## Background
Builders of lathes and machining centres need an AC servo motor that turns the main spindle through a belt. They order it from a catalogue and fit it to existing machines and drives. The maker is an electric-motor works that inserts its coils by hand and assembles in batches, without an automatic line. It will build 2,000 a year.

## Goals
- 5.5 kW at 1,500 rpm from a three-phase 380 V drive, with 52 N·m for 30 minutes.
- Speeds up to 6,000 rpm, in both directions.
- Rated torque without a time limit at any speed up to 1,500 rpm, in air of 40 °C.
- Position feedback of 1,024 lines a turn with an index, on a 5 V supply.
- A signal to the drive when the winding overheats.
- A calculated bearing life of 20,000 hours at 1,500 rpm under full belt pull.

## Constraints
- Belt pull: 2 kN in any direction across the shaft, at the middle of the shaft end.
- Shaft end: 38 k6 x 80 mm, with a 10 x 8 x 65 mm key.
- It mounts by flange or by feet. The flange has a 180 j6 pilot, 4 mm high, and four 14.5 mm holes on a 215 mm circle.
- The foot bolts are M12, on a 146 x 238 mm pattern. The first pair is 87 mm behind the flange face, and the shaft axis is 116.5 mm above the base.
- Room: 470 mm behind the flange face, 300 mm wide and 300 mm high from the base.
- Mass: at most 65 kg. It must hang from a hoist.
- Protection IP54 against dust and coolant splash.
- The supply cables arrive from the shaft side.

# The design

## Torque, pull and heat

Rated torque is 5,500 W / 157 rad/s = 35 N·m. The belt adds 2 kN, 40 mm in front of the flange face. The front bearing's middle is 26.5 mm behind that face and the rear one's 274.5 mm, so the span is 248 mm. The front bearing carries 2,000 x 314.5 / 248 = 2.54 kN, the rear one 0.54 kN.

I estimate 0.9 kW of loss at full load. It must leave at standstill too, and no coolant mist may reach the winding. Those two demands shape the layout.

## Main choices

| Question | Chosen | Rejected, and why |
|---|---|---|
| Rotor | four-pole cage | Permanent magnets: wound for 335 V at 1,500 rpm, they would generate 1,340 V at 6,000 rpm if the drive tripped |
| Fan | own motor, behind the rear shield | Fan on the shaft: at 150 rpm it moves a tenth of its rated air, while the torque may still be full |
| Air path | four closed ducts in the frame's corners | Air through the winding: it carries mist in and cannot meet IP54 |
| Housing | aluminium extrusion, about 6 kg | Grey iron of the same shape: about 16 kg, which takes the motor from 58 to 68 kg |
| Feedback | open toothed wheel and read head | Packaged encoder, some 45 mm long: even sunk into the rear shield's 17 mm recess, it would end 18 mm from the impeller, where the open wheel's cover leaves 27.5 mm |

## Active parts

The stator is 180 mm outside and 110 mm in the bore, with a stack 145 mm long. Rated torque needs a gap shear of 35 / (2π x 0.055² x 0.145) = 12.7 kPa, reasonable with forced air. Two 1.18 mm wires in parallel carry 13.2 A, or 6 A/mm². The bare stack is wound by hand, with both ends open, before it enters the housing.

The rotor has 28 slots against the stator's 36 and is skewed by one stator slot. Its cage is die-cast into the stack in A380, the alloy of the other die castings. This is the design's weakest choice: A380 conducts much worse than pure aluminium, and I estimate that it doubles the rotor's loss, which adds some 0.3 kW to the 0.9 kW above. If the first motors run hot, the same die must be poured in 99.7% aluminium.

## Keeping a 0.4 mm gap even

The front register and the stator seat are bored in one chucking. Both shields centre there on spigots with 0.08 mm of interference, and each shield's bearing seat is turned in one chucking with its spigot. At 70 K the housing outgrows the iron by some 0.14 mm and the spigots come free: friction under the shields' screws then keeps them centred, and a slip would shift a shield by about 0.03 mm.

The belt bends the rotor's middle by about M·L² / (15.6·E·I) = 133,000 x 248² / (15.6 x 206,000 x 260,000) = 0.01 mm, a fortieth of the gap.

The stack has 0.22 mm of interference. With the housing 70 K warmer, aluminium outgrows steel by 11e-6 x 180 x 70 = 0.14 mm, which leaves 0.08 mm. Two dog-point screws back this up: one in a notch against turning, one behind the stack.

A 6209 in front locates the shaft, between a circlip and collar inside and a screwed plate outside. A 6207 floats at the rear against a wave spring of about 150 N.

## Air through the corners

Air enters through the guard and passes round the encoder cover into the rear shield. It runs through the finned ducts and leaves between the front shield's ribs. The ducts have about 40 cm² in all. At an estimated 120 m³/h the air moves at 8 m/s and, with the A380 cage's 1.2 kW, warms by 1,200 / (1.2 x 1,005 x 0.033) = 30 K.

## Feedback beside a fan

A wheel of 128 teeth sits on the shaft's tapered tail. The read head divides each tooth by eight: 1,024 lines. A pin beside the teeth gives the index. The board sends RS-422 pairs. A drawn cover on an O-ring keeps the cooling air out and reaches 18.5 mm back, which leaves 27.5 mm before the impeller.

## Leads and earth

The terminal box stands on the rear shield and overhangs the blower housing, with its three glands toward the shaft. Three 2.5 mm² leads rise to a block. The blower's cores and the thermal switch's leads go to a seven-pole strip, and the encoder cable to an M12 socket. Bare stops round the box and lid screws carry the earth, and toothed washers bite through the paint of the guard.

## Pieces

| Piece | Material | Process | What it asks of the shape |
|---|---|---|---|
| Housing | 6063-T6 | extruded, sawn, bored | one section for its whole length |
| Front and rear shields | cast iron | sand-cast, turned | draft, 2 to 3 mm of stock on machined faces |
| Stator and rotor sheets | M400-50A | progressive die | flat, 0.5 mm, 290 of each |
| Rotor cage | A380 | die-cast into the stack | even walls in the end rings |
| Shaft | 42CrMo4 | turned, ground | centres, grinding reliefs |
| Bearing plate, encoder wheel | C45 | turned; wheel hobbed | round |
| Blower housing, terminal box, lid | A380 | die-cast | thin walls, one pull |
| Encoder cover | DC01 | drawn | shallow and round |
| Guard, wheel clamp | S355 | laser-cut | flat |
| Socket bracket | DC01 | laser-cut, bent | one bend |
| Feet | S235 | sawn bar, drilled | plain bar |
| Gaskets | foam | die-cut | flat |
| Encoder board | FR4 | etched, assembled | parts for 125 °C |
| Nameplate | 5052-H32 | laser-cut | flat |
| Shaft cap | LDPE | moulded | draft |

Bearings, seals, blower, read head, terminals, glands, eyes and screws are bought.

## Assembly and service

1. Wind and varnish the stack. Heat the housing to 140 °C and drop the stack in from the rear.
2. Build the rotor with its bearings and the front shield, then guide it in as one unit.
3. Fit the rear shield with its wave spring, then the lip seal, packed with grease.
4. Fit board, wheel, cover, blower housing and blower.
5. Fit and wire the terminal box, then add feet, eyes and nameplate.

For service, the blower's lead is undone in the box and four long M5 screws free the blower and its housing. Four M4 screws then open the encoder. Two threads in the wheel draw it off its taper.

## Check against the brief

| Target | Verdict |
|---|---|
| 5.5 kW at 1,500 rpm; 52 N·m for 30 minutes | To be tested, because of the A380 cage |
| 6,000 rpm, both directions | To be tested; I expect 5.5 kW to about 4,000 rpm and less beyond |
| Rated torque at any speed to 1,500 rpm, in 40 °C air | To be tested; the airflow does not depend on shaft speed |
| 1,024 lines and index, 5 V | Met: 128 x 8 lines, one index pin, a 5 V read head |
| Overheating signal | Met: a switch on the end turns opens at 145 °C |
| Bearing life 20,000 h | Met: with rotor weight 2.6 kN, (33 / 2.6)³ x 10⁶ / 90,000 = about 22,700 h. Grease life is to be tested, and full pull at 6,000 rpm would quarter the hours |
| Belt pull 2 kN | Met: 80 N·m on the 38 mm section gives 15 MPa, as do 114 N·m on the circlip groove's 42.5 mm, and five times that for the notch is 75 MPa, against a fatigue strength above 300 MPa; the most loaded front shield screw sees less than 0.5 kN, against some 9 kN of preload; the feet see about 130 MPa under an upward pull and, I estimate, 170 MPa with a slanting pull and full torque, against a yield of 235 MPa |
| Shaft end, flange, foot pattern, axis height | Met: 38 k6 x 80 mm, key 10 x 8 x 65 mm; pilot 180 j6 x 4 mm, four 14.5 mm holes on 215 mm; 14 mm foot holes on 146 x 238 mm, the first 87 mm back; 14 + 102.5 = 116.5 mm |
| Length 470 mm | Met: 421 mm to the rear screw heads |
| Width 300 mm | Met: 268 mm over the eyes |
| Height 300 mm | Met: 269 mm to the lid screws |
| Mass 65 kg | To be weighed; estimate 58 kg |
| Hoisting | Missed: two eyes rated 80 kg share 58 kg but are pulled across their threads, and behind the estimated centre of mass, so the nose hangs low and no motor may hang from them there. Before release both must move to the top of the housing, level with the centre of mass, so that long slings pull along their threads; they come out after hoisting if they foul the outer supply cables. The model doesn't have this move yet |
| IP54 | To be tested. The front lip runs at 14 m/s on packed grease alone, since the sealed bearing gives it none; if it runs dry, a labyrinth ring must replace it. The blower's specification names no protection class yet and must ask for IP54 |
| Cables from the shaft side | Met: all three glands face it |

design.py (build123d, millimetres) builds the pieces and their assembly, and ends with product, the parts list, where each made piece names the folder of its shop programs. Its other words: bodies: what moves as one, the first standing still; joins: how the copies of a body hold; joints: a tree, each at 0 in the pose drawn; cables: drawn only; order: each copy with the way it comes from, and how far; show: about six seconds of the product at work; in_place: wound, tied or threaded where it sits; yearly: how many are made in a year; spec: the ratings, loads, sizes and flows of such a product; drives: what moves each axis; tolerances: datums, sizes and fits that matter, by piece. Part 1 of 3:

FILE: design.py
"""AC spindle servo motor, 208 frame: four-pole cage motor, 5.5 kW at 1500 rpm, with encoder and blower.

Pieces on the motor's axis are built with z toward the shaft end and y up; those of the terminal box with z up.
"""
import math

from build123d import *


# Metric threads: pitch, core hole, clearance hole
PITCH = {2.5: 0.45, 3: 0.5, 4: 0.7, 5: 0.8, 6: 1, 8: 1.25, 12: 1.75, 16: 1.5, 20: 1.5, 22: 1.5}
CORE = {2.5: 2.05, 3: 2.5, 4: 3.3, 5: 4.2, 6: 5, 8: 6.8, 12: 10.2, 16: 14.5, 20: 18.5}
CLEAR = {3: 3.4, 4: 4.5, 5: 5.5, 6: 6.6, 8: 9}
SINK_D, SINK_DEPTH = 11, 6.5  # counterbore for an M6 cap screw
LEAD_IN, EDGE = 0.8, 0.5  # chamfer of bores, spigots and shaft steps, and of other turned edges
EDGE_BREAK = 0.3  # cut edges that a hand meets
SPIGOT_FIT = 0.08  # interference, which centres the shields until their screws hold them
LOCK_WASHERS = {4: (4.3, 8, 0.5), 5: (5.3, 10, 0.6)}  # DIN 6797 A: bore, outside, thickness
STOCK = 2.5  # machining allowance on the iron castings
GASKET_T, GASKET_GAP = 2, 1.3  # closed-cell EPDM as cut, and squeezed until the cast stops meet

# The frame, from the flange face backward
HALF, CLIP, CORNER_R = 102.5, 21.5, 3  # 205 square with clipped corners
FRONT_L, HOUSING_L, REAR_L, BLOWER_L = 63, 195, 46, 111
HOUSING_Z = -FRONT_L
REAR_Z = HOUSING_Z - HOUSING_L
BLOWER_Z = REAR_Z - REAR_L
PORT_OFF, PORT_OUT, PORT_DEPTH = 40.5, 92, 16  # the shields' screws, in line with the ribs

# Feet
FOOT_L, FOOT_W, FOOT_T = 264, 45, 14
FOOT_Z = (-87, -233)
FOOT_HOLE_D, FOOT_HOLE_SPAN, FOOT_HOLE_CHAMFER = 14, 238, 0.8
FOOT_SCREW_SPAN, FOOT_SINK_D, FOOT_SINK_DEPTH, FOOT_TAP_DEPTH = 95, 14, 8.5, 17
AXIS_H = FOOT_T + HALF

# Housing
GROOVE_W, GROOVE_DEPTH, GROOVE_PITCH, GROOVE_OUT = 1.6, 1.2, 4.3, 49.5
TOP_GROOVES, SIDE_GROOVES = 4, 7
CORNER_GROOVES, CORNER_GROOVE_W, CORNER_GROOVE_PITCH = 10, 1.4, 2.8
RAW_BORE_D, FRONT_BORE_D, STATOR_D = 176, 178, 180  # as extruded, front register, stator seat
DUCT_FROM, DUCT_R, DUCT_WALL = 57, 95, 4.5  # corner air ducts
DUCT_FINS, DUCT_FIN_T, DUCT_FIN_PITCH = 3, 3, 14  # cooling fins
RELIEF_W, RELIEF_DEPTH = 2, 0.4  # undercut at a shoulder
EYE_Z, EYE_UP, EYE_TURN, EYE_TAP_DEPTH = -203, 48, 28, 15
EYE_RING_D, EYE_WIRE_D, EYE_RING_H, EYE_COLLAR_D, EYE_COLLAR_H, EYE_THREAD_L = 29, 6.5, 17, 17, 5, 12
PLATE_L, PLATE_W, PLATE_T, PLATE_R, PLATE_Z = 86, 54, 0.6, 2, -106.5  # nameplate

# Front shield
FLANGE_HALF, FLANGE_CLIP, FLANGE_T = 104, 23, 9
PAD_HALF, PAD_CLIP, PAD_T = 100.5, 22, 18
BOLT_CIRCLE, BOLT_HOLE_D, BOLT_SEAT_D, BOLT_SEAT_T = 215, 14.5, 21, 16  # IEC 60072 flange FF215
PILOT_D, PILOT_H = 180, 4  # pilot 180 j6 of flange FF215, ground
PILOT_RELIEF_W, PILOT_RELIEF_DEPTH = 1, 0.2  # run-out for the grinding wheel
BARREL_R, RIB_W, RIB_R, SCALLOP_R, FRONT_DRAFT = 100, 15.5, 4, 11.5, 1.5
SPIGOT_L, WINDING_ROOM_R = 5, 84
FRONT_WALL_Z = (-8, -17)
FACE_POCKET_R, FACE_RIBS, FACE_RIB_W = 80, 8, 7  # ribs in the flange face
NOSE_R, NOSE_FACE_R, HUB_R, HUB_Z, BOSS_R = 38, 82, 58, -38, 9
SEAL_D, SEAL_W, SEAL_Z, SEAL_STOP_D, SEAL_STOP_T = 62, 8, -9, 54, 3
FRONT_BEARING, FRONT_BEARING_Z = (45, 85, 19), -36  # 6209: bore, outside, width
BEARING_STOP_D = 76  # shoulders that meet the outer ring only
RETAINER_T, RETAINER_GAP, RETAINER_BORE_D, RETAINER_CIRCLE = 8, 0.3, 56, 102  # bearing plate
BONDED_SEAL_D, BONDED_SEAL_WEB_D, BONDED_SEAL_BORE_D, BONDED_SEAL_T, BONDED_SEAL_LIP = 11, 8.25, 6.7, 1, 0.15  # under its screws
SEALED_SINK_D, SEALED_SINK_DEPTH = BONDED_SEAL_D + 0.5, SINK_DEPTH + BONDED_SEAL_T
RETAINER_NOSE_R, RETAINER_RIM_Z = FRONT_BEARING[1] / 2 - 0.1, HUB_Z - FRONT_BEARING_Z - RETAINER_GAP

# Rear shield
REAR_DRAFT, STEP_L, STEP_PLAY = 1, 4, 0.25
SEAM = 0.2  # the blower housing seats on its ribs, and its rim stays clear
REAR_INSET = 0.8  # what the draft takes off each side
REAR_WALL_Z = (-26, -33)
REAR_BEARING, REAR_HUB_R, REAR_HUB_Z, REAR_HOLE_D = (35, 72, 17), 46, -8, 37  # 6207
REAR_SEAT_R = REAR_BEARING[1] / 2 + 0.01  # the outer ring slides in it
SPRING_OD, SPRING_ID, SPRING_T, SPRING_H = 71.4, 61, 0.8, 3
REAR_SEAT_Z = REAR_HUB_Z - REAR_BEARING[2] - SPRING_H
CHAMBER_R, RING_R, REAR_RIM, REAR_DUCT_RIM = 70, 84, 6.5, 9.5
REAR_SINK_Z, TIE_TAP_DEPTH = -42, 15
BOARD_SEAT_Z, BOARD_BOSS_D, BOARD_TAP_DEPTH = -37, 10, 6.5
COVER_CIRCLE, COVER_TAP_DEPTH = 158, 9
O_RING_D, O_RING_CORD, O_GROOVE_W, O_GROOVE_DEPTH = 145, 2, 3, 1.55  # the cover's seal, inside its screws
BOX_SCREW_OFF, BOX_SCREW_Z, BOX_TAP_DEPTH, BOX_BLOCKS = 51, (-17, -37), 10, ((-57, -22), (32, 57))
POWER_WAY, SIGNAL_WAY, WAY_DEPTH = (12, -18.5, 13), (-30, -37.5, 8), 42  # lead holes: across, along, diameter

# Stator and rotor
SHEET, STACK_L, STACK_FRONT = 0.5, 145, -86
SHEETS = round(STACK_L / SHEET)
STACK_REAR, STATOR_STOP_Z = STACK_FRONT - STACK_L, STACK_FRONT - HOUSING_Z
STATOR_BORE_D, AIR_GAP = 110, 0.4
STATOR_SHRINK = 0.22  # outlasts the housing's growth at full load; the housing is heated to 140 C to take the stack
STATOR_SLOTS, ROTOR_SLOTS = 36, 28
STATOR_SLOT = [(54, 1.5), (55.8, 1.5), (56.8, 2.6), (74.4, 4.2, 3.5)]  # half a slot: radius, half width, corner
ROTOR_SLOT = [(35, 1.2, 1), (52, 2.8, 1.5), (53.6, 0.6), (55.5, 0.6)]
NOTCH_W, NOTCH_R = 5.7, 86.5  # stacking notch
SET_SCREW_L, DOG_D, DOG_L = HALF - NOTCH_R, 5.5, 4
STACK_PLAY = 1.25  # room before the stop for a stack that comes out one sheet long
STATOR_SCREWS = [(0, STACK_FRONT - STACK_L / 2), (14, STACK_REAR - STACK_PLAY - DOG_D / 2)]  # across, along: a key in the notch, and a stop behind the stack
LINER_T, LINER_OUT = 0.3, 4
END_TURN_R, END_TURN_Z, END_TURN_ROUND = (57, 80), (9, 35), 9  # z: beyond the core
LACES, LACE_T, LACE_ANGLE = 18, 0.4, 2.5
ROTOR_D = STATOR_BORE_D - 2 * AIR_GAP  # punched to size; the maker skims the finished rotor between centres
SKEW = 360 / STATOR_SLOTS
END_RING_R, END_RING_L, END_RING_DRAFT = (33, 54), 13, 0.5
END_RING_WALL = 5.5  # a groove keeps the walls of the end rings even
BALANCE_PINS, BALANCE_PIN_D, BALANCE_PIN_L = 14, 5, 7  # the balancing washers differ from rotor to rotor and are left off
SWITCH_SIZE = (8, 3, 14)  # thermal switch

# Shaft
END_D, END_L, END_TAP_DEPTH = 38, 80, 28  # IEC 60072 shaft end 38 k6, centre hole DIN 332 M12
END_CENTRE_R, TAIL_CENTRE_R = 7, 3
KEY_W, KEY_H, KEY_L, KEYWAY_DEPTH, KEY_Z, KEY_TURN = 10, 8, 65, 5, 42.5, 10  # DIN 6885 A
BEARING_FIT, CORE_FIT, KEY_FIT = 0.01, 0.08, 0.02  # interference
END_FIT = 0.01  # the middle of k6
SEAL_TRACK_Z = (-12, -2)  # hardened
COLLAR_D, CORE_D, CORE_END, SHOULDER_D, NECK_D = 54, 48, STACK_REAR - 3, 44, 34
CLIP_GROOVE_D, CLIP_GROOVE_W = 42.5, 1.85  # DIN 471 45
REAR_BEARING_Z = REAR_Z + REAR_HUB_Z - REAR_BEARING[2]
TAPER_D, TAPER_Z, TAPER_L, TAPER = 30, -294, 18, 0.1
CLAMP_D, CLAMP_T, CLAMP_SPAN, CLAMP_TAP_DEPTH = 42, 4, 16, 10
PIN_D, PIN_L, PIN_R, PIN_DEPTH, PIN_SLOT_W = 3, 10, 17.5, 7, 3.2  # the pin that clocks the encoder wheel on its clamp
CAP_WALL, CAP_DEPTH, CAP_GRIP_L, CAP_FIT, CAP_DRAFT = 1.3, 78, 2.5, 0.4, 1

# Encoder
WHEEL_TEETH, WHEEL_MODULE, WHEEL_T, WHEEL_RIM_Z = 128, 0.8, 5, 4
WHEEL_D = WHEEL_MODULE * (WHEEL_TEETH + 2)
WHEEL_HUB_D, WHEEL_HUB_L, WHEEL_Z = 42, 18, -313
TRACK_R, INDEX_D, INDEX_L, INDEX_DEPTH = 49, 2, 8, 5.1  # beside the teeth, one pin stands up to the read head as the index
JACK_CIRCLE, JACK_THREAD = 58, 5
BOARD_T = 1.6
BOARD_OUTLINE = [(-51, 25, 2), (51, 25, 2), (51, 43, 2), (44, 50, 2), (20, 50, 1.5), (18, 64, 2), (-18, 64, 2), (-40, 53, 2), (-51, 42, 2)]
HEAD_HOLES, BOARD_HOLES = [(-11.5, 59), (11.5, 59)], [(-46, 32), (46, 32)]  # a driver passes the wheel
BOARD_HOLE_D = 3.5  # play to set the head's gap on a feeler gauge
HEAD_GAP, HEAD_W, HEAD_BACK, HEAD_H, HEAD_EAR_T = 0.3, 15, 63, 17, 3
PLUG_AT, PLUG_SIZE = (-SIGNAL_WAY[0], 48.5), (14.5, 6, 4.3)
COVER_T, COVER_CUP_R, COVER_DEPTH, COVER_BEND_R = 1.5, 66, 17, 3

# Blower
BLOWER_WALL, BLOWER_DRAFT, BLOWER_CORE_DRAFT, BLOWER_END_T = 2.4, 0.5, 0.9, 3
SHROUD_R, SHROUD_L, SHROUD_DRAFT = 87, 36, 0.9
TIE_SLOT_W, TIE_RIB_T, TIE_RIB_FROM = 6, 5, 88.5  # at their roots: the ribs that carry each tie screw's pull to the rear shield
GUARD_T, GUARD_INSET = 3, 4.8
GUARD_RINGS, GUARD_FIRST_R, GUARD_PITCH, GUARD_SLOT_W, GUARD_SPOKE_W = 5, 43, 10, 7, 12
FAN_D, FAN_HUB_D, FAN_L, FAN_BASE_L, FAN_CIRCLE, FAN_BLADES = 170, 76, 58, 14, 58, 5
FAN_Z = BLOWER_Z - BLOWER_L + GUARD_T
FAN_LEAD_Z, FAN_LEAD_D = FAN_Z + 10, 5.5  # its grommet grips it
BUSH_D, BUSH_BORE_D, BUSH_L, BUSH_COLLAR_D, BUSH_COLLAR_T = 7, 5.6, 14, 10, 1.5  # rubber bushes for the blower's and the encoder's cable
BUSH_UP = SHROUD_R + 0.5

# Terminal box, about the middle of its underside
BOX_L, BOX_W, BOX_H, BOX_X = 156, 134, 43, -336.5
BOX_WALL, BOX_FRONT_WALL, BOX_FLOOR, BOX_DRAFT, BOX_R = 2.5, 5.5, 3, 1, 2.5
BOX_Z = AXIS_H + HALF - REAR_INSET + GASKET_GAP
LID_WALL, LID_H, LID_PLAY, LID_SCREW_SPAN, LID_POST_R, LID_TAP_DEPTH = 2.2, 7.5, 0.4, (143, 116), 4, 10
GLAND_H, GLAND_SEAT = 23.5, 77.2
GLANDS = [(-42.5, 20), (0, 16), (42.5, 20)]  # encoder, blower, motor: across, thread
GLAND_SIZES = {20: (26, 22, 8.5, 15.5, 28, 38, 13), 16: (19, 16, 8, 13, 23, 31.5, 9)}  # spanner, neck, four heights, cable
GLAND_WASHER_T, GLAND_THREAD_L, GLAND_SEAT_OVER = 1.5, 7, 1.5
POST_H, POST_TAP_DEPTH = 12, 8
ROW_X = -36  # the row of terminals
BLOCK_Y, BLOCK_SIZE, BLOCK_PITCH, BLOCK_SPAN, BLOCK_EAR_T, LINK_H, LINK_SPAN = 30, (32, 62, 20), 14, 54, 6, 11, 18
STRIP_Y, STRIP_POLES, STRIP_PITCH, STRIP_W, STRIP_H, STRIP_BODY_H, STRIP_WIRE_H = -32, 7, 8, 16.5, 13, 6.4, 3.4
BRACKET_AT, BRACKET_W, BRACKET_H, BRACKET_FOOT, BRACKET_T = (0, -42.5), 28, 27, 19, 1.5  # a straight M12 plug goes in between socket and gland
BRACKET_HOLES, SOCKET_H, SOCKET_HOLE_D = [(13, -8), (13, 8)], 15.5, 16.2
EARTH_AT, EARTH_TURN = (38, 30), 200
LEAD_D = 3.6  # 2.5 mm2: the phase leads and the frame's earth lead
GROMMETS = {16: (12, 21, 2), 8: (5, 12, 1.8)}  # hole: bore, and the lips' diameter and thickness
GROMMET_PANEL = 1.5
BOX_PAD_D, LID_PAD_D, PAD_PLAY = 10, 7, 0.4  # stops round the screws, and their room in the gaskets
BOX_SEAT_X, BOX_GASKET_W, RAIL_Y = (33, 76), 121, (62, 65.3)  # gasket and rails lie on the rear shield alone
POST_CORE_D, POST_CORE_H = 5.6, 29  # the lid screws' posts are cored out from below
LID_GASKET_SIZE = (BOX_L + LID_PLAY, BOX_W + LID_PLAY)

FRONT_PORTS = [(a * p, b * q) for p, q in ((PORT_OFF, PORT_OUT), (PORT_OUT, PORT_OFF)) for a in (1, -1) for b in (1, -1)]
REAR_PORTS = [(PORT_OFF, PORT_OUT), (-PORT_OUT, PORT_OFF), (-PORT_OFF, -PORT_OUT), (PORT_OUT, -PORT_OFF)]
TIE_PORTS = [(-x, y) for x, y in REAR_PORTS]
BOX_SCREWS = [(REAR_Z + z - BOX_X, side * BOX_SCREW_OFF) for z in BOX_SCREW_Z for side in (1, -1)]
LID_SCREWS = [(a * LID_SCREW_SPAN[0] / 2, b * LID_SCREW_SPAN[1] / 2) for a in (1, -1) for b in (1, -1)]
BOX_WAYS = [(REAR_Z + POWER_WAY[1] - BOX_X, POWER_WAY[0], 16), (REAR_Z + SIGNAL_WAY[1] - BOX_X, SIGNAL_WAY[0], BUSH_D), (FAN_LEAD_Z - BOX_X, 0, 8)]
BLOCK_POSTS = [(ROW_X, BLOCK_Y + side * BLOCK_SPAN / 2) for side in (1, -1)]
STRIP_POSTS = [(ROW_X, STRIP_Y + side * (STRIP_POLES - 4) * STRIP_PITCH / 2) for side in (1, -1)]
BRACKET_POSTS = [(BRACKET_AT[0] + x, BRACKET_AT[1] + y) for x, y in BRACKET_HOLES]
POSTS = {4: BLOCK_POSTS + BRACKET_POSTS, 2.5: STRIP_POSTS, 5: [EARTH_AT]}  # thread: places
BOARD_POSTS = [(-x, y) for x, y in HEAD_HOLES + BOARD_HOLES]  # the board faces the rear

UP, DOWN = (Align.CENTER, Align.CENTER, Align.MIN), (Align.CENTER, Align.CENTER, Align.MAX)
FLIP = Location((0, 0, 0), (0, 180, 0))


# Shared shapes


def tan(angle):
    return math.tan(math.radians(angle))


def polar(radius, angle):
    return radius * math.cos(math.radians(angle)), radius * math.sin(math.radians(angle))


def circle_of(diameter, count, start=0):
    return [polar(diameter / 2, start + k * 360 / count) for k in range(count)]


def outline(corners, plane=Plane.XY):
    """A face through corners (x, y) or (x, y, radius)."""
    if sum(a[0] * b[1] - a[1] * b[0] for a, b in zip(corners, corners[1:] + corners[:1])) < 0:
        corners = corners[::-1]
    with BuildSketch(plane) as face:
        Polygon(*[c[:2] for c in corners], align=None)
        for x, y, *radius in corners:
            if radius and radius[0]:
                fillet(face.vertices().sort_by_distance((x, y, 0))[0], radius[0])
    return face.sketch


def section(corners):
    """Half the section of a round piece, by radius and height."""
    return outline(corners, Plane.XZ)


def mirrored(half):
    return half + [(x, -y, *radius) for x, y, *radius in half[::-1]]


def octagon(inset=0, radius=CORNER_R, half=HALF, clip=CLIP):
    """Corners of the frame's clipped square, set in by inset all round."""
    a, b = half - inset, half - clip - inset * tan(22.5)
    return [(x, y, radius) for x, y in ((a, b), (b, a), (-b, a), (-a, b), (-a, -b), (-b, -a), (b, -a), (a, -b))]


def oblong(length, width, radius):
    return [(a * length / 2, b * width / 2, radius) for a, b in ((1, 1), (-1, 1), (-1, -1), (1, -1))]


def level(z):
    return Plane.XY.offset(z)


def side(angle, distance):
    """The face that looks outward at this angle round the axis; its y runs along the axis."""
    x, y = polar(1, angle)
    return Plane(origin=(x * distance, y * distance, 0), x_dir=(-y, x, 0), z_dir=(x, y, 0))


def hanging(profile, depth, angle):
    """A prism below z = 0 that narrows downward by its draft."""
    with BuildPart() as prism:
        extrude(profile, depth, dir=(0, 0, -1))
        draft(prism.faces().filter_by(lambda face: abs(face.normal_at().Z) < 0.01), Plane.XY.reverse(), angle)
    return prism.part


def drill_depth(thread, depth):
    return depth + 2 * PITCH[thread]


def tapped(thread, depth):
    """A blind tapped hole below z = 0, with the core hole under it."""
    with BuildPart() as hole:
        Cylinder(thread / 2, depth, align=DOWN)
        Cylinder(CORE[thread] / 2, drill_depth(thread, depth), align=DOWN)
    return hole.part


# Frame


def housing_profile():
    """The extruded section: grooved outside, round bore, a finned air duct in each corner."""
    with BuildSketch() as duct:
        add(outline(octagon(DUCT_WALL, 0)))
        with Locations((DUCT_FROM, DUCT_FROM)):
            Rectangle(HALF, HALF, align=Align.MIN, mode=Mode.INTERSECT)
        Circle(DUCT_R, mode=Mode.SUBTRACT)
        with Locations(Rotation(0, 0, 45)):
            with GridLocations(1, DUCT_FIN_PITCH, 1, DUCT_FINS):
                Rectangle(4 * HALF, DUCT_FIN_T, mode=Mode.SUBTRACT)
        fillet(duct.vertices(), 1.5)
    with BuildSketch() as profile:
        add(outline(octagon(radius=1)))
        Circle(RAW_BORE_D / 2, mode=Mode.SUBTRACT)
        with PolarLocations(0, 4):
            add(duct.sketch, mode=Mode.SUBTRACT)
        for start, count in ((90, TOP_GROOVES), (0, SIDE_GROOVES)):
            with PolarLocations(HALF, 2, start):
                with Locations(*[(0, way * (GROOVE_OUT - k * GROOVE_PITCH)) for k in range(count) for way in (1, -1)]):
                    Rectangle(2 * GROOVE_DEPTH, GROOVE_W, mode=Mode.SUBTRACT)
        with PolarLocations((2 * HALF - CLIP) / math.sqrt(2), 4, 45):
            with GridLocations(1, CORNER_GROOVE_PITCH, 1, CORNER_GROOVES):
                Rectangle(2 * GROOVE_DEPTH, CORNER_GROOVE_W, mode=Mode.SUBTRACT)
    return profile.sketch


def make_housing():
    front, seat, stop = FRONT_BORE_D / 2, STATOR_D / 2, STATOR_STOP_Z
    with BuildPart() as housing:
        extrude(housing_profile(), -HOUSING_L)
        revolve(section([(0, 0), (front + LEAD_IN, 0), (front, -LEAD_IN), (front, stop), (seat + RELIEF_DEPTH, stop), (seat + RELIEF_DEPTH, stop - RELIEF_W),
                         (seat, stop - RELIEF_W), (seat, LEAD_IN - HOUSING_L), (seat + LEAD_IN, -HOUSING_L), (0, -HOUSING_L)]), Axis.Z, mode=Mode.SUBTRACT)
        with Locations(*FRONT_PORTS):
            add(tapped(6, PORT_DEPTH), mode=Mode.SUBTRACT)
        with Locations(*[Location((x, y, -HOUSING_L)) * FLIP for x, y in REAR_PORTS]):
            add(tapped(6, PORT_DEPTH), mode=Mode.SUBTRACT)
        with Locations(side(180, HALF) * Location((-EYE_UP, EYE_Z - HOUSING_Z)), side(0, HALF) * Location((EYE_UP, EYE_Z - HOUSING_Z))):
            add(tapped(8, EYE_TAP_DEPTH), mode=Mode.SUBTRACT)
        with Locations(side(270, HALF)):
            with Locations(*[(way * FOOT_SCREW_SPAN / 2, z - HOUSING_Z) for z in FOOT_Z for way in (1, -1)]):
                add(tapped(8, FOOT_TAP_DEPTH), mode=Mode.SUBTRACT)
            with Locations(*[(across, z - HOUSING_Z) for across, z in STATOR_SCREWS]):
                Hole(8 / 2, SET_SCREW_L)
    return housing.part


def rough_spigot(diameter, root, tip):
    """The section of a spigot as cast, with stock, draft and a rounded root."""
    radius, sunk = diameter / 2 + STOCK - 0.3, root - math.copysign(1, tip - root)
    return section([(0, sunk), (radius + 2.3, sunk), (radius + 2.3, root), (radius, root, 2), (radius - 0.3, tip), (0, tip)])


def front_shield_casting():
    """Parted at the back of the flange; the stock for machining is still on, and the seal's bore is solid, so that the hub is fed through it."""
    end, outer, inner = -FRONT_L - STOCK, *FRONT_WALL_Z
    spigot_end, pilot_top = end - SPIGOT_L, PILOT_H + STOCK
    seat, shoulder = FRONT_BEARING[1] / 2 - STOCK, FRONT_BEARING_Z + FRONT_BEARING[2] - STOCK
    flange = octagon(0, 2, FLANGE_HALF, FLANGE_CLIP)
    with BuildSketch() as barrel:
        Circle(BARREL_R)
        with PolarLocations(FLANGE_HALF, 4):
            with Locations((0, PORT_OFF), (0, -PORT_OFF)):
                RectangleRounded(2 * RIB_W, RIB_W, RIB_R, align=(Align.MAX, Align.CENTER))
        with PolarLocations(BOLT_CIRCLE / 2, 4, 45):  # room for the heads of the flange bolts
            Circle(SCALLOP_R, mode=Mode.SUBTRACT)
        fillet([v for v in barrel.vertices() if abs(Vector(v).length - BARREL_R) < 0.01], 2.5)
    with BuildSketch() as pads:
        add(outline(octagon(0, 2, PAD_HALF, PAD_CLIP)))
        with PolarLocations(PAD_HALF, 4):
            Rectangle(2 * RIB_W, 2 * PORT_OFF, mode=Mode.SUBTRACT)
    with BuildSketch() as bays:  # the pockets between the ribs of the flange face; four ribs swell to bosses
        Circle(FACE_POCKET_R - 2)
        Circle(NOSE_R, mode=Mode.SUBTRACT)
        with PolarLocations(0, FACE_RIBS):
            Rectangle(FACE_POCKET_R, FACE_RIB_W, align=(Align.MIN, Align.CENTER), mode=Mode.SUBTRACT)
        for turn in (0, 90):
            SlotCenterToCenter(RETAINER_CIRCLE, 2 * BOSS_R, rotation=turn, mode=Mode.SUBTRACT)
        fillet(bays.vertices(), 3.5)
    with BuildPart() as pockets:
        for bay in bays.faces():
            add(hanging(bay, STOCK - outer, 3))
        fillet(pockets.edges().group_by(Axis.Z)[0], 2.2)
    with BuildPart() as casting:
        extrude(outline(flange, level(-FLANGE_T)), FLANGE_T + STOCK, taper=FRONT_DRAFT)
        with Locations((0, 0, -FLANGE_T)):
            add(hanging(barrel.sketch, -end - FLANGE_T, FRONT_DRAFT))
            add(hanging(pads.sketch, PAD_T - FLANGE_T, FRONT_DRAFT))
        revolve(rough_spigot(PILOT_D, STOCK, pilot_top), Axis.Z)
        revolve(rough_spigot(FRONT_BORE_D, end, spigot_end), Axis.Z)
        revolve(section([(0, spigot_end), (WINDING_ROOM_R + 0.5, spigot_end), (WINDING_ROOM_R - 1, inner, 5), (HUB_R + 1, inner, 5), (HUB_R, HUB_Z - STOCK, 2),
                         (seat, HUB_Z - STOCK), (seat - 0.7, shoulder, 3), (0, shoulder)]), Axis.Z, mode=Mode.SUBTRACT)
        revolve(section([(0, pilot_top), (FACE_POCKET_R + 1, pilot_top), (FACE_POCKET_R + 0.8, STOCK, 2), (0, STOCK)]), Axis.Z, mode=Mode.SUBTRACT)
        with Locations((0, 0, STOCK)):
            add(pockets.part, mode=Mode.SUBTRACT)
    return casting.part


def front_shield_bore():
    """Seal seat, circlip room and bearing seat, from the front to the rear."""
    seal, stop, room, seat = SEAL_D / 2, SEAL_STOP_D / 2, BEARING_STOP_D / 2, FRONT_BEARING[1] / 2
    web, shoulder = SEAL_Z - SEAL_STOP_T, FRONT_BEARING_Z + FRONT_BEARING[2]
    return [(seal + LEAD_IN, 0), (seal, -LEAD_IN), (seal, SEAL_Z), (stop, SEAL_Z), (stop, web), (room, web), (room, shoulder), (seat, shoulder),
            (seat, HUB_Z + LEAD_IN), (seat + LEAD_IN, HUB_Z)]


def pilot_relief():
    """The undercut at the pilot's root, from the flange face outward."""
    floor = PILOT_D / 2 - PILOT_RELIEF_DEPTH
    return [(floor, 0), (floor, PILOT_RELIEF_W - 2 * PILOT_RELIEF_DEPTH), (PILOT_D / 2, PILOT_RELIEF_W)]


def make_front_shield():
    far, pilot, spigot = 1.5 * HALF, PILOT_D / 2, (FRONT_BORE_D + SPIGOT_FIT) / 2
    tip, beyond, nose = -FRONT_L - SPIGOT_L, -FRONT_L - 2 * SPIGOT_L, NOSE_FACE_R
    with BuildPart() as shield:
        add(front_shield_casting())
        revolve(section([(0, 2 * PILOT_H), (far, 2 * PILOT_H), (far, 0), *pilot_relief(), (pilot, PILOT_H - LEAD_IN), (pilot - LEAD_IN, PILOT_H),
                         (nose + EDGE, PILOT_H), (nose, PILOT_H - EDGE), (nose, 0),
                         *front_shield_bore(), (HUB_R + 3, HUB_Z), (HUB_R + 3, tip), (spigot - LEAD_IN, tip), (spigot, tip + LEAD_IN), (spigot, -FRONT_L),
                         (far, -FRONT_L), (far, beyond), (0, beyond)]), Axis.Z, mode=Mode.SUBTRACT)
        with Locations(*[Location((x, y, -BOLT_SEAT_T)) * FLIP for x, y in circle_of(BOLT_CIRCLE, 4, 45)]):
            Cylinder(BOLT_SEAT_D / 2, STOCK, align=UP, mode=Mode.SUBTRACT)
            CounterSinkHole(BOLT_HOLE_D / 2, BOLT_HOLE_D / 2 + EDGE_BREAK, PAD_T, 90)
        with Locations(*FRONT_PORTS):
            CounterBoreHole(CLEAR[6] / 2, SINK_D / 2, SINK_DEPTH, FRONT_L)
        with PolarLocations(RETAINER_CIRCLE / 2, 4):
            CounterBoreHole(CLEAR[6] / 2, SEALED_SINK_D / 2, SEALED_SINK_DEPTH, FRONT_L)
        face, flange = shield.faces().filter_by(Plane.XY).filter_by_position(Axis.Z, -0.1, 0.1).sort_by(SortBy.AREA)
        mouths = [wire for wire in face.inner_wires() + flange.inner_wires() if wire.bounding_box().center().length > NOSE_R]
        chamfer([edge for wire in (flange.outer_wire(), *mouths) for edge in wire.edges()], EDGE_BREAK)
    return shield.part


def make_bearing_plate():
    nose, rim, bore, back = RETAINER_NOSE_R, RETAINER_RIM_Z, RETAINER_BORE_D / 2, RETAINER_RIM_Z - RETAINER_T
    with BuildPart() as plate:
        revolve(section([(bore, back), (HUB_R - EDGE, back), (HUB_R, back + EDGE), (HUB_R, rim - EDGE), (HUB_R - EDGE, rim), (nose, rim), (nose, -EDGE), (nose - EDGE, 0),
                         (BEARING_STOP_D / 2, 0), (BEARING_STOP_D / 2, rim), (bore, rim)]), Axis.Z)
        with PolarLocations(RETAINER_CIRCLE / 2, 4):
            Hole(6 / 2)
    return plate.part


def rear_shield_room():
    """What the sand core leaves free: the room for the end turns and the bearing's pocket."""
    top, inner, seat = SPIGOT_L + STOCK, REAR_WALL_Z[0], REAR_BEARING[1] / 2 - STOCK
    return [(0, top), (WINDING_ROOM_R + 1, top), (WINDING_ROOM_R, inner, 3), (REAR_HUB_R + 0.7, inner, 4), (REAR_HUB_R, REAR_HUB_Z + STOCK, 2),
            (seat, REAR_HUB_Z + STOCK), (seat - 0.7, REAR_SEAT_Z + STOCK, 3), (0, REAR_SEAT_Z + STOCK)]


def rear_shield_casting():
    """Parted at the face that meets the housing; the stock for machining is still on."""
    end, floor, spigot_top = -REAR_L - STEP_L - STOCK, REAR_WALL_Z[1], SPIGOT_L + STOCK
    skin = [(math.copysign(abs(x) - 2, x), y + 2, r) if y == HALF else (x, y, r) for x, y, r in octagon()]  # stock under the terminal box
    (out, near, _), chord = octagon(REAR_DUCT_RIM)[0], DUCT_R * math.sqrt(2) - DUCT_FROM - 1
    duct = [(x, y, 4) for x, y in ((DUCT_FROM + 1, chord), (chord, DUCT_FROM + 1), (out, DUCT_FROM + 1), (out, near), (near, out), (DUCT_FROM + 1, out))]
    with BuildSketch(level(end)) as plenum:  # between the encoder's ring and the rim, round the screws' bosses and the two blocks under the box
        add(outline(octagon(REAR_RIM, 0)))
        Circle(RING_R, mode=Mode.SUBTRACT)
        with Locations(*FRONT_PORTS):
            Circle(BOSS_R - 1.5, mode=Mode.SUBTRACT)
        for left, right in BOX_BLOCKS:
            with Locations((left, 0)):
                Rectangle(right - left, HALF, align=Align.MIN, mode=Mode.SUBTRACT)
        fillet(plenum.vertices(), 3.5)
    with BuildPart() as pockets:
        extrude(plenum.sketch, floor - end, taper=2)
        fillet(pockets.edges().group_by(Axis.Z)[-1], 2)
    with BuildPart() as casting:
        with Locations((0, 0, STOCK)):
            add(hanging(outline(skin), STOCK - end, REAR_DRAFT))
        add(pockets.part, mode=Mode.SUBTRACT)
        revolve(section([(0, end), (CHAMBER_R + 0.6, end), (CHAMBER_R, floor, 3), (0, floor)]), Axis.Z, mode=Mode.SUBTRACT)
        with Locations(*[(x, y, BOARD_SEAT_Z - 2) for x, y in BOARD_POSTS]):
            Cone(BOARD_BOSS_D / 2 - 0.5, BOARD_BOSS_D / 2, floor - BOARD_SEAT_Z + 2, align=UP)
        revolve(rough_spigot(STATOR_D, STOCK, spigot_top), Axis.Z)
        revolve(section(rear_shield_room()), Axis.Z, mode=Mode.SUBTRACT)
        with BuildSketch(level(end)):
            with PolarLocations(0, 4):
                add(outline(duct))
        extrude(amount=STOCK - end, taper=REAR_DRAFT, mode=Mode.SUBTRACT)
    return casting.part


def rear_shield_step():
    return octagon(REAR_INSET + BLOWER_WALL + STEP_PLAY)


def make_rear_shield():
    far, spigot, seat = 1.5 * HALF, (STATOR_D + SPIGOT_FIT) / 2, REAR_SEAT_R
    back, top = -REAR_L - STEP_L, HALF - REAR_INSET
    with BuildPart() as shield:
        add(rear_shield_casting())
        revolve(section([(0, 2 * SPIGOT_L), (far, 2 * SPIGOT_L), (far, 0), (spigot, 0), (spigot, SPIGOT_L - LEAD_IN), (spigot - LEAD_IN, SPIGOT_L), (REAR_HUB_R + 3, SPIGOT_L),
                         (REAR_HUB_R + 3, REAR_HUB_Z), (seat + LEAD_IN, REAR_HUB_Z), (seat, REAR_HUB_Z - LEAD_IN), (seat, REAR_SEAT_Z), (REAR_HOLE_D / 2, REAR_SEAT_Z),
                         (REAR_HOLE_D / 2, back), (far, back), (far, back - STEP_L), (0, back - STEP_L)]), Axis.Z, mode=Mode.SUBTRACT)
        with BuildSketch(level(back)):  # the step that centres the blower housing
            Circle(far)
            add(outline(rear_shield_step()), mode=Mode.SUBTRACT)
        extrude(amount=STEP_L + SEAM, mode=Mode.SUBTRACT)
        with BuildSketch(level(back)):
            Circle(O_RING_D / 2 + O_GROOVE_W)
            Circle(O_RING_D / 2, mode=Mode.SUBTRACT)
        extrude(amount=O_GROOVE_DEPTH, mode=Mode.SUBTRACT)
        with Locations(*[(x, y, BOARD_SEAT_Z) for x, y in BOARD_POSTS]):
            Cylinder(BOARD_BOSS_D / 2 + 0.5, STOCK, align=DOWN, mode=Mode.SUBTRACT)
        for places, z, thread, depth in ((BOARD_POSTS, BOARD_SEAT_Z, 3, BOARD_TAP_DEPTH), (circle_of(COVER_CIRCLE, 4), back, 4, COVER_TAP_DEPTH), (TIE_PORTS, back, 5, TIE_TAP_DEPTH)):
            with Locations(*[Location((x, y, z)) * FLIP for x, y in places]):
                add(tapped(thread, depth), mode=Mode.SUBTRACT)
        with Locations(*[Location((x, y, back)) * FLIP for x, y in REAR_PORTS]):
            CounterBoreHole(CLEAR[6] / 2, SINK_D / 2, REAR_SINK_Z - back, -back)
        with Locations(side(90, top)):
            Box(4 * HALF, 4 * REAR_L, 2 * STOCK, align=UP, mode=Mode.SUBTRACT)
            with Locations(*[(way * BOX_SCREW_OFF, z) for z in BOX_SCREW_Z for way in (1, -1)]):
                add(tapped(5, BOX_TAP_DEPTH), mode=Mode.SUBTRACT)
            for across, z, diameter in (POWER_WAY, SIGNAL_WAY):
                with Locations((-across, z)):
                    Hole(diameter / 2, WAY_DEPTH)
    return shield.part


def make_foot():
    with BuildPart() as foot:
        Box(FOOT_L, FOOT_W, FOOT_T, align=UP)
        with Locations((-FOOT_HOLE_SPAN / 2, 0, FOOT_T), (FOOT_HOLE_SPAN / 2, 0, FOOT_T)):
            CounterSinkHole(FOOT_HOLE_D / 2, FOOT_HOLE_D / 2 + FOOT_HOLE_CHAMFER, counter_sink_angle=90)
        with Locations(*[Location((way * FOOT_SCREW_SPAN / 2, 0, 0)) * FLIP for way in (1, -1)]):
            CounterBoreHole(CLEAR[8] / 2, FOOT_SINK_D / 2, FOOT_SINK_DEPTH)
    return foot.part


def make_nameplate():
    with BuildPart() as plate:
        extrude(outline(oblong(PLATE_L, PLATE_W, PLATE_R)), PLATE_T)
    return plate.part


# Stator


def stator_notch():
    return mirrored([(NOTCH_R, NOTCH_W / 2, 0.5), (STATOR_D / 2 + 1, NOTCH_W / 2)])


def make_stator_lamination():
    with BuildPart() as lamination:
        with BuildSketch():
            Circle((STATOR_D + STATOR_SHRINK) / 2)
            Circle(STATOR_BORE_D / 2, mode=Mode.SUBTRACT)
            with PolarLocations(0, STATOR_SLOTS):
                add(outline(mirrored(STATOR_SLOT)), mode=Mode.SUBTRACT)
            add(outline(stator_notch()), rotation=270, mode=Mode.SUBTRACT)
        extrude(amount=SHEET)
    return lamination.part


def slot_body(inset, start):
    """The part of a stator slot that holds the wire, from the radius start and set in from the iron."""
    (neck, narrow), (bottom, wide, corner) = STATOR_SLOT[-2:]
    return outline(mirrored([(start, narrow + (wide - narrow) * (start - neck) / (bottom - neck) - inset), (bottom - inset, wide - inset, corner - inset)]))


def end_turns(z, way, grow=0):
    """The section of the end turns beyond the core's face at z."""
    (inner, outer), (near, far) = END_TURN_R, END_TURN_Z
    corners = ((inner - grow, near - grow), (outer + grow, near - grow), (outer + grow, far + grow), (inner - grow, far + grow))
    return section([(r, z + way * out, END_TURN_ROUND + grow) for r, out in corners])


def make_winding():
    """Single layer, four poles, in star: 23 turns of two 1.18 wires in each slot. It takes 335 V at 1500 rpm, which leaves the drive room for overload."""
    with BuildPart() as winding:
        with BuildSketch(level(STACK_L / 2)):
            with PolarLocations(0, STATOR_SLOTS):
                add(slot_body(LINER_T + 0.02, END_TURN_R[0] + 0.2))
        extrude(amount=STACK_L / 2 + sum(END_TURN_Z) / 2, both=True)
        for z, way in ((0, -1), (STACK_L, 1)):
            revolve(end_turns(z, way), Axis.Z)
    return winding.part


def make_slot_liners():
    with BuildSketch() as liner:
        add(slot_body(0.01, END_TURN_R[0]))
        add(slot_body(LINER_T, END_TURN_R[0] - 1), mode=Mode.SUBTRACT)
    with BuildPart() as liners:
        with BuildSketch(level(-LINER_OUT)):
            with PolarLocations(0, STATOR_SLOTS):
                add(liner.sketch)
        extrude(amount=STACK_L + 2 * LINER_OUT)
    return liners.part


def make_slot_wedges():
    (mouth, narrow), (neck, wide) = STATOR_SLOT[1:3]
    with BuildPart() as wedges:
        with BuildSketch(level(-LINER_OUT)):
            with PolarLocations(0, STATOR_SLOTS):
                add(outline(mirrored([(mouth, narrow - 0.02), (neck, wide - 0.02), (END_TURN_R[0] - 0.15, wide - 0.02)])))
        extrude(amount=STACK_L + 2 * LINER_OUT)
    return wedges.part


def make_lacing():
    """The turns of tape round one end of the winding, each between two slots."""
    with BuildPart() as turn:
        revolve(end_turns(0, 1, LACE_T), Axis.Z, LACE_ANGLE)
        revolve(end_turns(0, 1), Axis.Z, mode=Mode.SUBTRACT)
    with BuildPart() as lacing:
        with PolarLocations(0, LACES, (360 / STATOR_SLOTS - LACE_ANGLE) / 2):
            add(turn.part)
    return lacing.part


def make_thermal_switch():
    with BuildPart() as switch:
        Box(*SWITCH_SIZE, align=(Align.CENTER, Align.MIN, Align.CENTER))
        fillet(switch.edges().filter_by(Axis.Z).group_by(Axis.Y)[-1], 1.5)
    return switch.part


# Rotor


def rotor_section():
    with BuildSketch() as sheet:
        Circle(ROTOR_D / 2)
        Circle(CORE_D / 2, mode=Mode.SUBTRACT)
        with PolarLocations(0, ROTOR_SLOTS):
            add(outline(mirrored(ROTOR_SLOT)), mode=Mode.SUBTRACT)
    return sheet.sketch


def make_rotor_lamination():
    with BuildPart() as lamination:
        extrude(rotor_section(), SHEET)
    return lamination.part


def cage_end():
    """An end ring on z = 0, with the pins that take balancing washers."""
    (inner, outer), top, wall, lean = END_RING_R, END_RING_L, END_RING_WALL, END_RING_DRAFT
    with BuildPart() as ring:
        revolve(section([(inner, 0), (outer, 0), (outer - lean, top, 1.5), (outer - wall + lean, top, 1.5), (outer - wall, wall, 1.5),
                         (inner + wall, wall, 1.5), (inner + wall - lean, top, 1.5), (inner + lean, top, 1.5)]), Axis.Z)
        with Locations(*[(x, y, wall) for x, y in circle_of(inner + outer, BALANCE_PINS)]):
            Cone(BALANCE_PIN_D / 2 + 0.2, BALANCE_PIN_D / 2 - 0.5, top + BALANCE_PIN_L - wall, align=UP)
    return ring.part


def skewed(profile):
    """A section drawn through the rotor's stack, which twists it by one stator slot."""
    return Solid.extrude_linear_with_rotation(profile.face(), (0, 0, 0), (0, 0, STACK_L), SKEW)


def make_rotor_cage():
    with BuildSketch() as bar:
        add(outline(mirrored(ROTOR_SLOT)))
        Circle(ROTOR_D / 2, mode=Mode.INTERSECT)
    with BuildPart() as cage:
        with PolarLocations(0, ROTOR_SLOTS):
            add(skewed(bar.sketch))
        with Locations(FLIP, (0, 0, STACK_L)):
            add(cage_end())
    return cage.part


def shaft_steps():
    """Diameter and far end of each step, from the collar outward: the front ones, then the rear ones."""
    front = [(FRONT_BEARING[0] + BEARING_FIT, 0), (END_D + END_FIT, END_L)]
    rear = [(CORE_D + CORE_FIT, CORE_END), (SHOULDER_D, REAR_BEARING_Z + REAR_BEARING[2]), (REAR_BEARING[0] + BEARING_FIT, REAR_BEARING_Z - 1), (NECK_D, TAPER_Z)]
    return front, rear


def step_chamfer(diameter):
    """The rear bearing's lead-in runs down to the neck."""
    return (diameter - NECK_D) / 2 if diameter == REAR_BEARING[0] + BEARING_FIT else LEAD_IN


def shaft_grooves():
    """Diameter, rear flank and width of the circlip's groove and of the grinding reliefs."""
    under = 2 * RELIEF_DEPTH
    return [(CLIP_GROOVE_D, FRONT_BEARING_Z + FRONT_BEARING[2], CLIP_GROOVE_W), (FRONT_BEARING[0] - under, FRONT_BEARING_Z, RELIEF_W),
            (CORE_D - under, STACK_FRONT - RELIEF_W, RELIEF_W), (REAR_BEARING[0] - under, REAR_BEARING_Z + REAR_BEARING[2] - RELIEF_W, RELIEF_W)]


def make_shaft():
    front, rear = shaft_steps()
    tail, corners = TAPER_Z - TAPER_L, []
    for steps, z, way in ((front, FRONT_BEARING_Z, 1), (rear, STACK_FRONT, -1)):
        run = [(COLLAR_D / 2, z)]
        for diameter, end in steps:
            edge = step_chamfer(diameter)
            run += [(diameter / 2, z), (diameter / 2, end - way * edge), (diameter / 2 - edge, end)]
            z = end
        corners += list(dict.fromkeys(run))[::-way]
    with BuildPart() as shaft:
        revolve(section([(0, END_L), *corners, (TAPER_D / 2, TAPER_Z), ((TAPER_D - TAPER * TAPER_L) / 2, tail), (0, tail)]), Axis.Z)
        for diameter, z, width in shaft_grooves():
            revolve(section([(diameter / 2, z), (COLLAR_D, z), (COLLAR_D, z + width), (diameter / 2, z + width)]), Axis.Z, mode=Mode.SUBTRACT)
        with BuildSketch(side(90, END_D / 2)):
            with Locations((0, KEY_Z)):
                SlotCenterToCenter(KEY_L - KEY_W, KEY_W - KEY_FIT, rotation=90)
        extrude(amount=-KEYWAY_DEPTH, mode=Mode.SUBTRACT)
        with Locations((0, 0, END_L)):
            add(tapped(12, END_TAP_DEPTH), mode=Mode.SUBTRACT)
            Cone(0, END_CENTRE_R, END_CENTRE_R / tan(30), align=DOWN, mode=Mode.SUBTRACT)
        with Locations(Location((0, 0, tail)) * FLIP):
            Cone(0, TAIL_CENTRE_R, TAIL_CENTRE_R / tan(30), align=DOWN, mode=Mode.SUBTRACT)
            with Locations(*circle_of(CLAMP_SPAN, 2)):
                add(tapped(4, CLAMP_TAP_DEPTH), mode=Mode.SUBTRACT)
    return shaft.part


def cap_section(grow, z):
    """The shaft end with its key, grown all round."""
    with BuildSketch(level(z)) as face:
        Circle(END_D / 2 + grow)
        RectangleRounded(KEY_W + 0.4 + 2 * grow, END_D / 2 - KEYWAY_DEPTH + KEY_H + 0.2 + grow, 0.6 + grow, align=(Align.CENTER, Align.MIN))
        fillet([v for v in face.vertices() if v.Y > 0 and abs(Vector(v).length - END_D / 2 - grow) < 0.01], 0.3)
    return face.sketch


def shaft_cap_outside():
    with BuildPart() as outside:
        loft([cap_section(CAP_WALL + CAP_DEPTH * tan(CAP_DRAFT), 0), cap_section(CAP_WALL, CAP_DEPTH + CAP_WALL)], ruled=True)
        fillet(outside.edges().group_by(Axis.Z)[-1], 1.2)
    return outside.part


def shaft_cap_room():
    with BuildPart() as room:
        loft([cap_section(CAP_DEPTH * tan(CAP_DRAFT), 0), cap_section(-CAP_FIT / 2, CAP_DEPTH - CAP_GRIP_L)], ruled=True)
        extrude(cap_section(-CAP_FIT / 2, CAP_DEPTH - CAP_GRIP_L), CAP_GRIP_L)
        fillet(room.edges().group_by(Axis.Z)[-1], 0.35)
    return room.part


def make_shaft_cap():
    with BuildPart() as cap:
        add(shaft_cap_outside())
        add(shaft_cap_room(), mode=Mode.SUBTRACT)
    return cap.part


# Encoder


def wheel_bore(z):
    """Radius of the wheel's taper at z above its rear face."""
    return (TAPER_D - TAPER * (TAPER_Z - WHEEL_Z - z)) / 2


def make_encoder_wheel():
    pitch_r, hub = WHEEL_MODULE * WHEEL_TEETH / 2, WHEEL_HUB_D / 2
    base_r, root_r = pitch_r * math.cos(math.radians(20)), pitch_r - 1.25 * WHEEL_MODULE

    def half_tooth(radius):
        pressure = math.acos(base_r / radius)
        return 90 / WHEEL_TEETH + math.degrees(tan(20) - math.radians(20) - math.tan(pressure) + pressure)

    flanks = ((root_r, -1), (WHEEL_D / 2, -1), (WHEEL_D / 2, 1), (root_r, 1))
    teeth = [polar(r, k * 360 / WHEEL_TEETH + way * half_tooth(r)) for k in range(WHEEL_TEETH) for r, way in flanks]
    with BuildPart() as wheel:
        extrude(outline(teeth, level(WHEEL_RIM_Z)), WHEEL_T)
        Cylinder(hub, WHEEL_HUB_L, align=UP)
        Cylinder(TRACK_R, WHEEL_RIM_Z, align=UP)
        revolve(section([(0, 0), (wheel_bore(0), 0), (wheel_bore(WHEEL_HUB_L), WHEEL_HUB_L), (0, WHEEL_HUB_L)]), Axis.Z, mode=Mode.SUBTRACT)
        with Locations(side(90, TRACK_R) * Location((0, WHEEL_RIM_Z / 2))):
            Hole(INDEX_D / 2, INDEX_DEPTH)
        with PolarLocations(JACK_CIRCLE / 2, 2):  # threads to draw it off
            Hole(JACK_THREAD / 2)
        with Locations((0, PIN_R)):
            Cylinder(PIN_D / 2, PIN_DEPTH, align=UP, mode=Mode.SUBTRACT)
    return wheel.part


def make_wheel_clamp():
    with BuildPart() as clamp:
        Cylinder(CLAMP_D / 2, CLAMP_T, align=UP)
        with PolarLocations(CLAMP_SPAN / 2, 2):
            Hole(CLEAR[4] / 2)
        with BuildSketch():
            with Locations((0, PIN_R + CLAMP_T)):
                SlotCenterToCenter(2 * CLAMP_T, PIN_SLOT_W, rotation=90)
        extrude(amount=CLAMP_T, mode=Mode.SUBTRACT)
    return clamp.part


def make_encoder_board():
    with BuildPart() as board:
        extrude(outline(BOARD_OUTLINE), BOARD_T)
        with Locations(*HEAD_HOLES, *BOARD_HOLES):
            Hole(BOARD_HOLE_D / 2)
    return board.part


def make_read_head():
    front, (ear_x, ear_y) = WHEEL_D / 2 + HEAD_GAP, HEAD_HOLES[1]
    with BuildPart() as head:
        with BuildSketch():
            with Locations((0, ear_y)):
                SlotCenterToCenter(2 * ear_x, 2 * (HEAD_BACK - ear_y))
        extrude(amount=HEAD_EAR_T)
        extrude(outline([(-HEAD_W / 2, front, 1), (HEAD_W / 2, front, 1), (HEAD_W / 2, HEAD_BACK, 1), (-HEAD_W / 2, HEAD_BACK, 1)]), HEAD_H)
        with Locations(*HEAD_HOLES):
            Hole(BOARD_HOLE_D / 2)
    return head.part


def make_board_plug():
    """The latched nine-way header with its plug in it."""
    width, depth, height = PLUG_SIZE
    with BuildPart() as plug:
        Box(width, depth, height, align=UP)
        with Locations((0, depth / 2, 0.6)):
            Box(width - 2, 3, height - 1.2, align=UP)
    return plug.part


def cover_line(offset):
    """The drawn cover's section from the axis to the rim: its inside at offset 0, its outside at one thickness."""
    return [(0, COVER_DEPTH + offset), (COVER_CUP_R + offset, COVER_DEPTH + offset, COVER_BEND_R + 1 + offset), (COVER_CUP_R + offset, offset, COVER_BEND_R + COVER_T - offset), (RING_R, offset)]


def make_encoder_cover():
    with BuildPart() as cover:
        revolve(section(cover_line(0) + cover_line(COVER_T)[::-1]), Axis.Z)
        with PolarLocations(COVER_CIRCLE / 2, 4):
            Hole(CLEAR[4] / 2)
    return cover.part

# Blower


def blower_housing_casting():
    end = GUARD_T - BLOWER_L
    floor, mouth, flare = end + BLOWER_END_T, end + SHROUD_L, SHROUD_R + SHROUD_DRAFT
    with BuildPart() as room:
        add(hanging(outline(octagon(REAR_INSET + BLOWER_WALL)), -floor, BLOWER_CORE_DRAFT))
        with BuildSketch(level(floor)):
            with PolarLocations(0, 4):
                with Locations(*[(TIE_RIB_FROM, PORT_OFF + way * (TIE_SLOT_W + TIE_RIB_T) / 2) for way in (1, -1)]):
                    Rectangle(HALF - TIE_RIB_FROM, TIE_RIB_T, align=(Align.MIN, Align.CENTER))
        extrude(amount=-STEP_L - floor, taper=BLOWER_CORE_DRAFT, mode=Mode.SUBTRACT)
        fillet([edge for edge in room.edges(Select.NEW) if edge.length > BLOWER_L / 2], 1)
    with BuildPart() as casting:
        add(hanging(outline(octagon(REAR_INSET)), BLOWER_L, BLOWER_DRAFT))
        add(room.part, mode=Mode.SUBTRACT)
        extrude(outline(octagon(GUARD_INSET - 0.8), level(-BLOWER_L)), GUARD_T, taper=5, mode=Mode.SUBTRACT)
        fillet(casting.edges().filter_by_position(Axis.Z, end - 0.1, end + 0.1), 0.6)
        revolve(section([(0, floor), (flare + BLOWER_WALL + 0.4, floor), (SHROUD_R + BLOWER_WALL - 0.4, mouth), (0, mouth)]), Axis.Z)
        fillet(casting.edges().filter_by_position(Axis.Z, floor - 0.1, floor + 0.1), 0.8)
        revolve(section([(0, mouth), (SHROUD_R, mouth), (flare, end, 2), (flare + 3, end), (flare + 3, end - 1), (0, end - 1)]), Axis.Z, mode=Mode.SUBTRACT)
    return casting.part


def make_blower_housing():
    with BuildPart() as housing:
        add(blower_housing_casting())
        with Locations(*[(x, y, -BLOWER_L) for x, y in TIE_PORTS]):
            Cylinder(CLEAR[5] / 2, GUARD_T + BLOWER_END_T, align=UP, mode=Mode.SUBTRACT)
        with Locations(side(90, HALF) * Location((0, FAN_LEAD_Z - BLOWER_Z))):
            Hole(BUSH_D / 2, HALF - SHROUD_R + 3)
    return housing.part


def guard_slots():
    """Radius, first angle and last angle of each slot's middle line."""
    rings = [GUARD_FIRST_R + k * GUARD_PITCH for k in range(GUARD_RINGS)]
    ends = [math.degrees(math.asin((GUARD_SPOKE_W + GUARD_SLOT_W) / 2 / r)) for r in rings]
    return [(r, turn + end, turn + 90 - end) for r, end in zip(rings, ends) for turn in range(0, 360, 90)]


def make_guard():
    with BuildPart() as guard:
        with BuildSketch():
            add(outline(octagon(GUARD_INSET)))
            for radius, first, last in guard_slots():
                arc = Edge.make_three_point_arc(*[polar(radius, a) for a in (first, (first + last) / 2, last)])
                SlotArc(arc, GUARD_SLOT_W, mode=Mode.SUBTRACT)
        extrude(amount=GUARD_T)
        with Locations(*TIE_PORTS):
            Hole(CLEAR[5] / 2)
        with PolarLocations(FAN_CIRCLE / 2, 4, 45):
            Hole(CLEAR[4] / 2)
    return guard.part


def make_blower_stator():
    base, pack = FAN_HUB_D / 2 - 2, FAN_HUB_D / 2 - 6.5
    with BuildPart() as stator:
        revolve(section([(0, 0), (base, 0), (base, FAN_BASE_L, 1), (11, FAN_BASE_L), (11, 18), (pack - 3, 18, 3), (pack - 3, 24), (pack, 24), (pack, 44), (pack - 3, 44),
                         (pack - 3, 50, 3), (4.03, 50), (4.03, 6), (0, 6)]), Axis.Z)
        with Locations(*[Location(place) * FLIP for place in circle_of(FAN_CIRCLE, 4, 45)]):
            Hole(4 / 2, 9)
    return stator.part


def make_blower_impeller():
    hub, rim = FAN_HUB_D / 2, FAN_BASE_L + 2
    with BuildPart() as blade:
        for radius, chord, pitch in ((hub - 8, 36, 38), (FAN_D / 2, 78, 16)):
            with BuildSketch(Plane.YZ.offset(radius)):
                with Locations((0, rim + 13)):
                    Rectangle(chord, 1.6, rotation=-pitch)
        loft()
        Cylinder(FAN_D / 2, FAN_L, align=UP, mode=Mode.INTERSECT)
    with BuildPart() as impeller:
        revolve(section([(0, rim), (hub, rim), (hub, FAN_L, 6), (0, FAN_L)]), Axis.Z)
        with PolarLocations(0, FAN_BLADES):
            add(blade.part)
        Cylinder(hub - 6, FAN_L - 5, align=UP, mode=Mode.SUBTRACT)
        with Locations((0, 0, 6)):
            Cylinder(4, FAN_L - 8, align=UP)
    return impeller.part


# Terminal box


def box_room():
    """The inside of the box at its rim: thick toward the glands, with a post for a lid screw in each corner."""
    front, back, wide = BOX_L / 2 - BOX_FRONT_WALL, BOX_WALL - BOX_L / 2, BOX_W / 2 - BOX_WALL
    x, y = (span / 2 - LID_POST_R for span in LID_SCREW_SPAN)
    return mirrored([(front, y, 2), (x, y, 1.2), (x, wide, 2), (-x, wide, 2), (-x, y, 3), (back, y, 2)])


def post_cores():
    with BuildPart() as cores:
        with Locations(*LID_SCREWS):
            Cone(POST_CORE_D / 2, POST_CORE_D / 2 - POST_CORE_H * tan(1.8), POST_CORE_H, align=UP)
    return cores.part


def terminal_box_casting():
    with BuildPart() as casting:
        with Locations((0, 0, BOX_H)):
            add(hanging(outline(oblong(BOX_L, BOX_W, BOX_R)), BOX_H, BOX_DRAFT))
            add(hanging(outline(box_room()), BOX_H - BOX_FLOOR, 1.3 * BOX_DRAFT), mode=Mode.SUBTRACT)
        for thread, places in POSTS.items():
            with Locations(*[(x, y, BOX_FLOOR) for x, y in places]):
                Cone(thread / 2 + 2.5, thread / 2 + 2.2, POST_H - BOX_FLOOR, align=UP)
        fillet(casting.edges().filter_by_position(Axis.Z, BOX_FLOOR - 0.1, BOX_FLOOR + 0.1), 0.8)
        with Locations(*[(x, y, BOX_H) for x, y in LID_SCREWS]):  # cored leads of the lid's threads
            Cone(CORE[4] / 2 - 0.5, CORE[4] / 2 - 0.2, LID_TAP_DEPTH - 3, align=DOWN, mode=Mode.SUBTRACT)
        add(post_cores(), mode=Mode.SUBTRACT)
        with Locations(*BOX_SCREWS):  # left bare, they earth the frame
            Cone(BOX_PAD_D / 2 - 0.2, BOX_PAD_D / 2, GASKET_GAP, align=DOWN)
        with Locations(*[(sum(BOX_SEAT_X) / 2, way * sum(RAIL_Y) / 2) for way in (1, -1)]):  # rails under the side walls carry the overhang
            add(hanging(outline(oblong(BOX_SEAT_X[1] - BOX_SEAT_X[0], RAIL_Y[1] - RAIL_Y[0], 1)), GASKET_GAP, 8))
        for x, y, hole in BOX_WAYS[::2]:  # recesses for the grommets' lower lips
            with Locations((x, y)):
                Cone(GROMMETS[hole][1] / 2 + 1.5, GROMMETS[hole][1] / 2 + 1, BOX_FLOOR - GROMMET_PANEL, align=UP, mode=Mode.SUBTRACT)
    return casting.part


def gland_seat_d(thread):
    return GLAND_SIZES[thread][0] + 2 * GLAND_SEAT_OVER + 1


def make_terminal_box():
    with BuildPart() as box:
        add(terminal_box_casting())
        for thread, places in POSTS.items():
            with Locations(*[(x, y, POST_H) for x, y in places]):
                add(tapped(thread, POST_TAP_DEPTH), mode=Mode.SUBTRACT)
        with Locations(*[(x, y, BOX_H) for x, y in LID_SCREWS]):
            add(tapped(4, LID_TAP_DEPTH), mode=Mode.SUBTRACT)
        for x, y, diameter in BOX_WAYS + [(x, y, CLEAR[5]) for x, y in BOX_SCREWS]:
            with Locations((x, y)):
                Hole(diameter / 2, BOX_FLOOR)
        for y, thread in GLANDS:
            with Locations(Plane.YZ.offset(GLAND_SEAT) * Location((y, GLAND_H))):
                Cylinder(gland_seat_d(thread) / 2, 2, align=UP, mode=Mode.SUBTRACT)
                Hole(thread / 2, BOX_FRONT_WALL + 2)
    return box.part


def lid_casting():
    """The underside of its plate lies on z = 0; the skirt hangs over the box."""
    rim, inside = LID_WALL - LID_H, (BOX_L + 2 * LID_PLAY, BOX_W + 2 * LID_PLAY)
    with BuildPart() as casting:
        extrude(outline(oblong(inside[0] + 2 * LID_WALL, inside[1] + 2 * LID_WALL, BOX_R), level(rim)), LID_H, taper=2)
        fillet(casting.edges().group_by(Axis.Z)[-1], 1)
        extrude(outline(oblong(inside[0] + 0.6, inside[1] + 0.6, 1.5), level(rim)), -rim, taper=3, mode=Mode.SUBTRACT)
        fillet(casting.edges().filter_by_position(Axis.Z, -0.1, 0.1), 0.6)
        with Locations(*LID_SCREWS):  # left bare, they earth the lid
            Cone(LID_PAD_D / 2 - 0.2, LID_PAD_D / 2, GASKET_GAP, align=DOWN)
    return casting.part


def make_lid():
    with BuildPart() as lid:
        add(lid_casting())
        with Locations(*LID_SCREWS):
            Hole(CLEAR[4] / 2)
    return lid.part


def lid_gasket_window():
    x, y = (span / 2 - LID_PAD_D / 2 - 3.5 for span in LID_SCREW_SPAN)
    end, wide = BOX_L / 2 - 4, BOX_W / 2 - 4
    return mirrored([(end, y, 1.5), (x, y, 3), (x, wide, 1.5), (-x, wide, 1.5), (-x, y, 3), (-end, y, 1.5)])
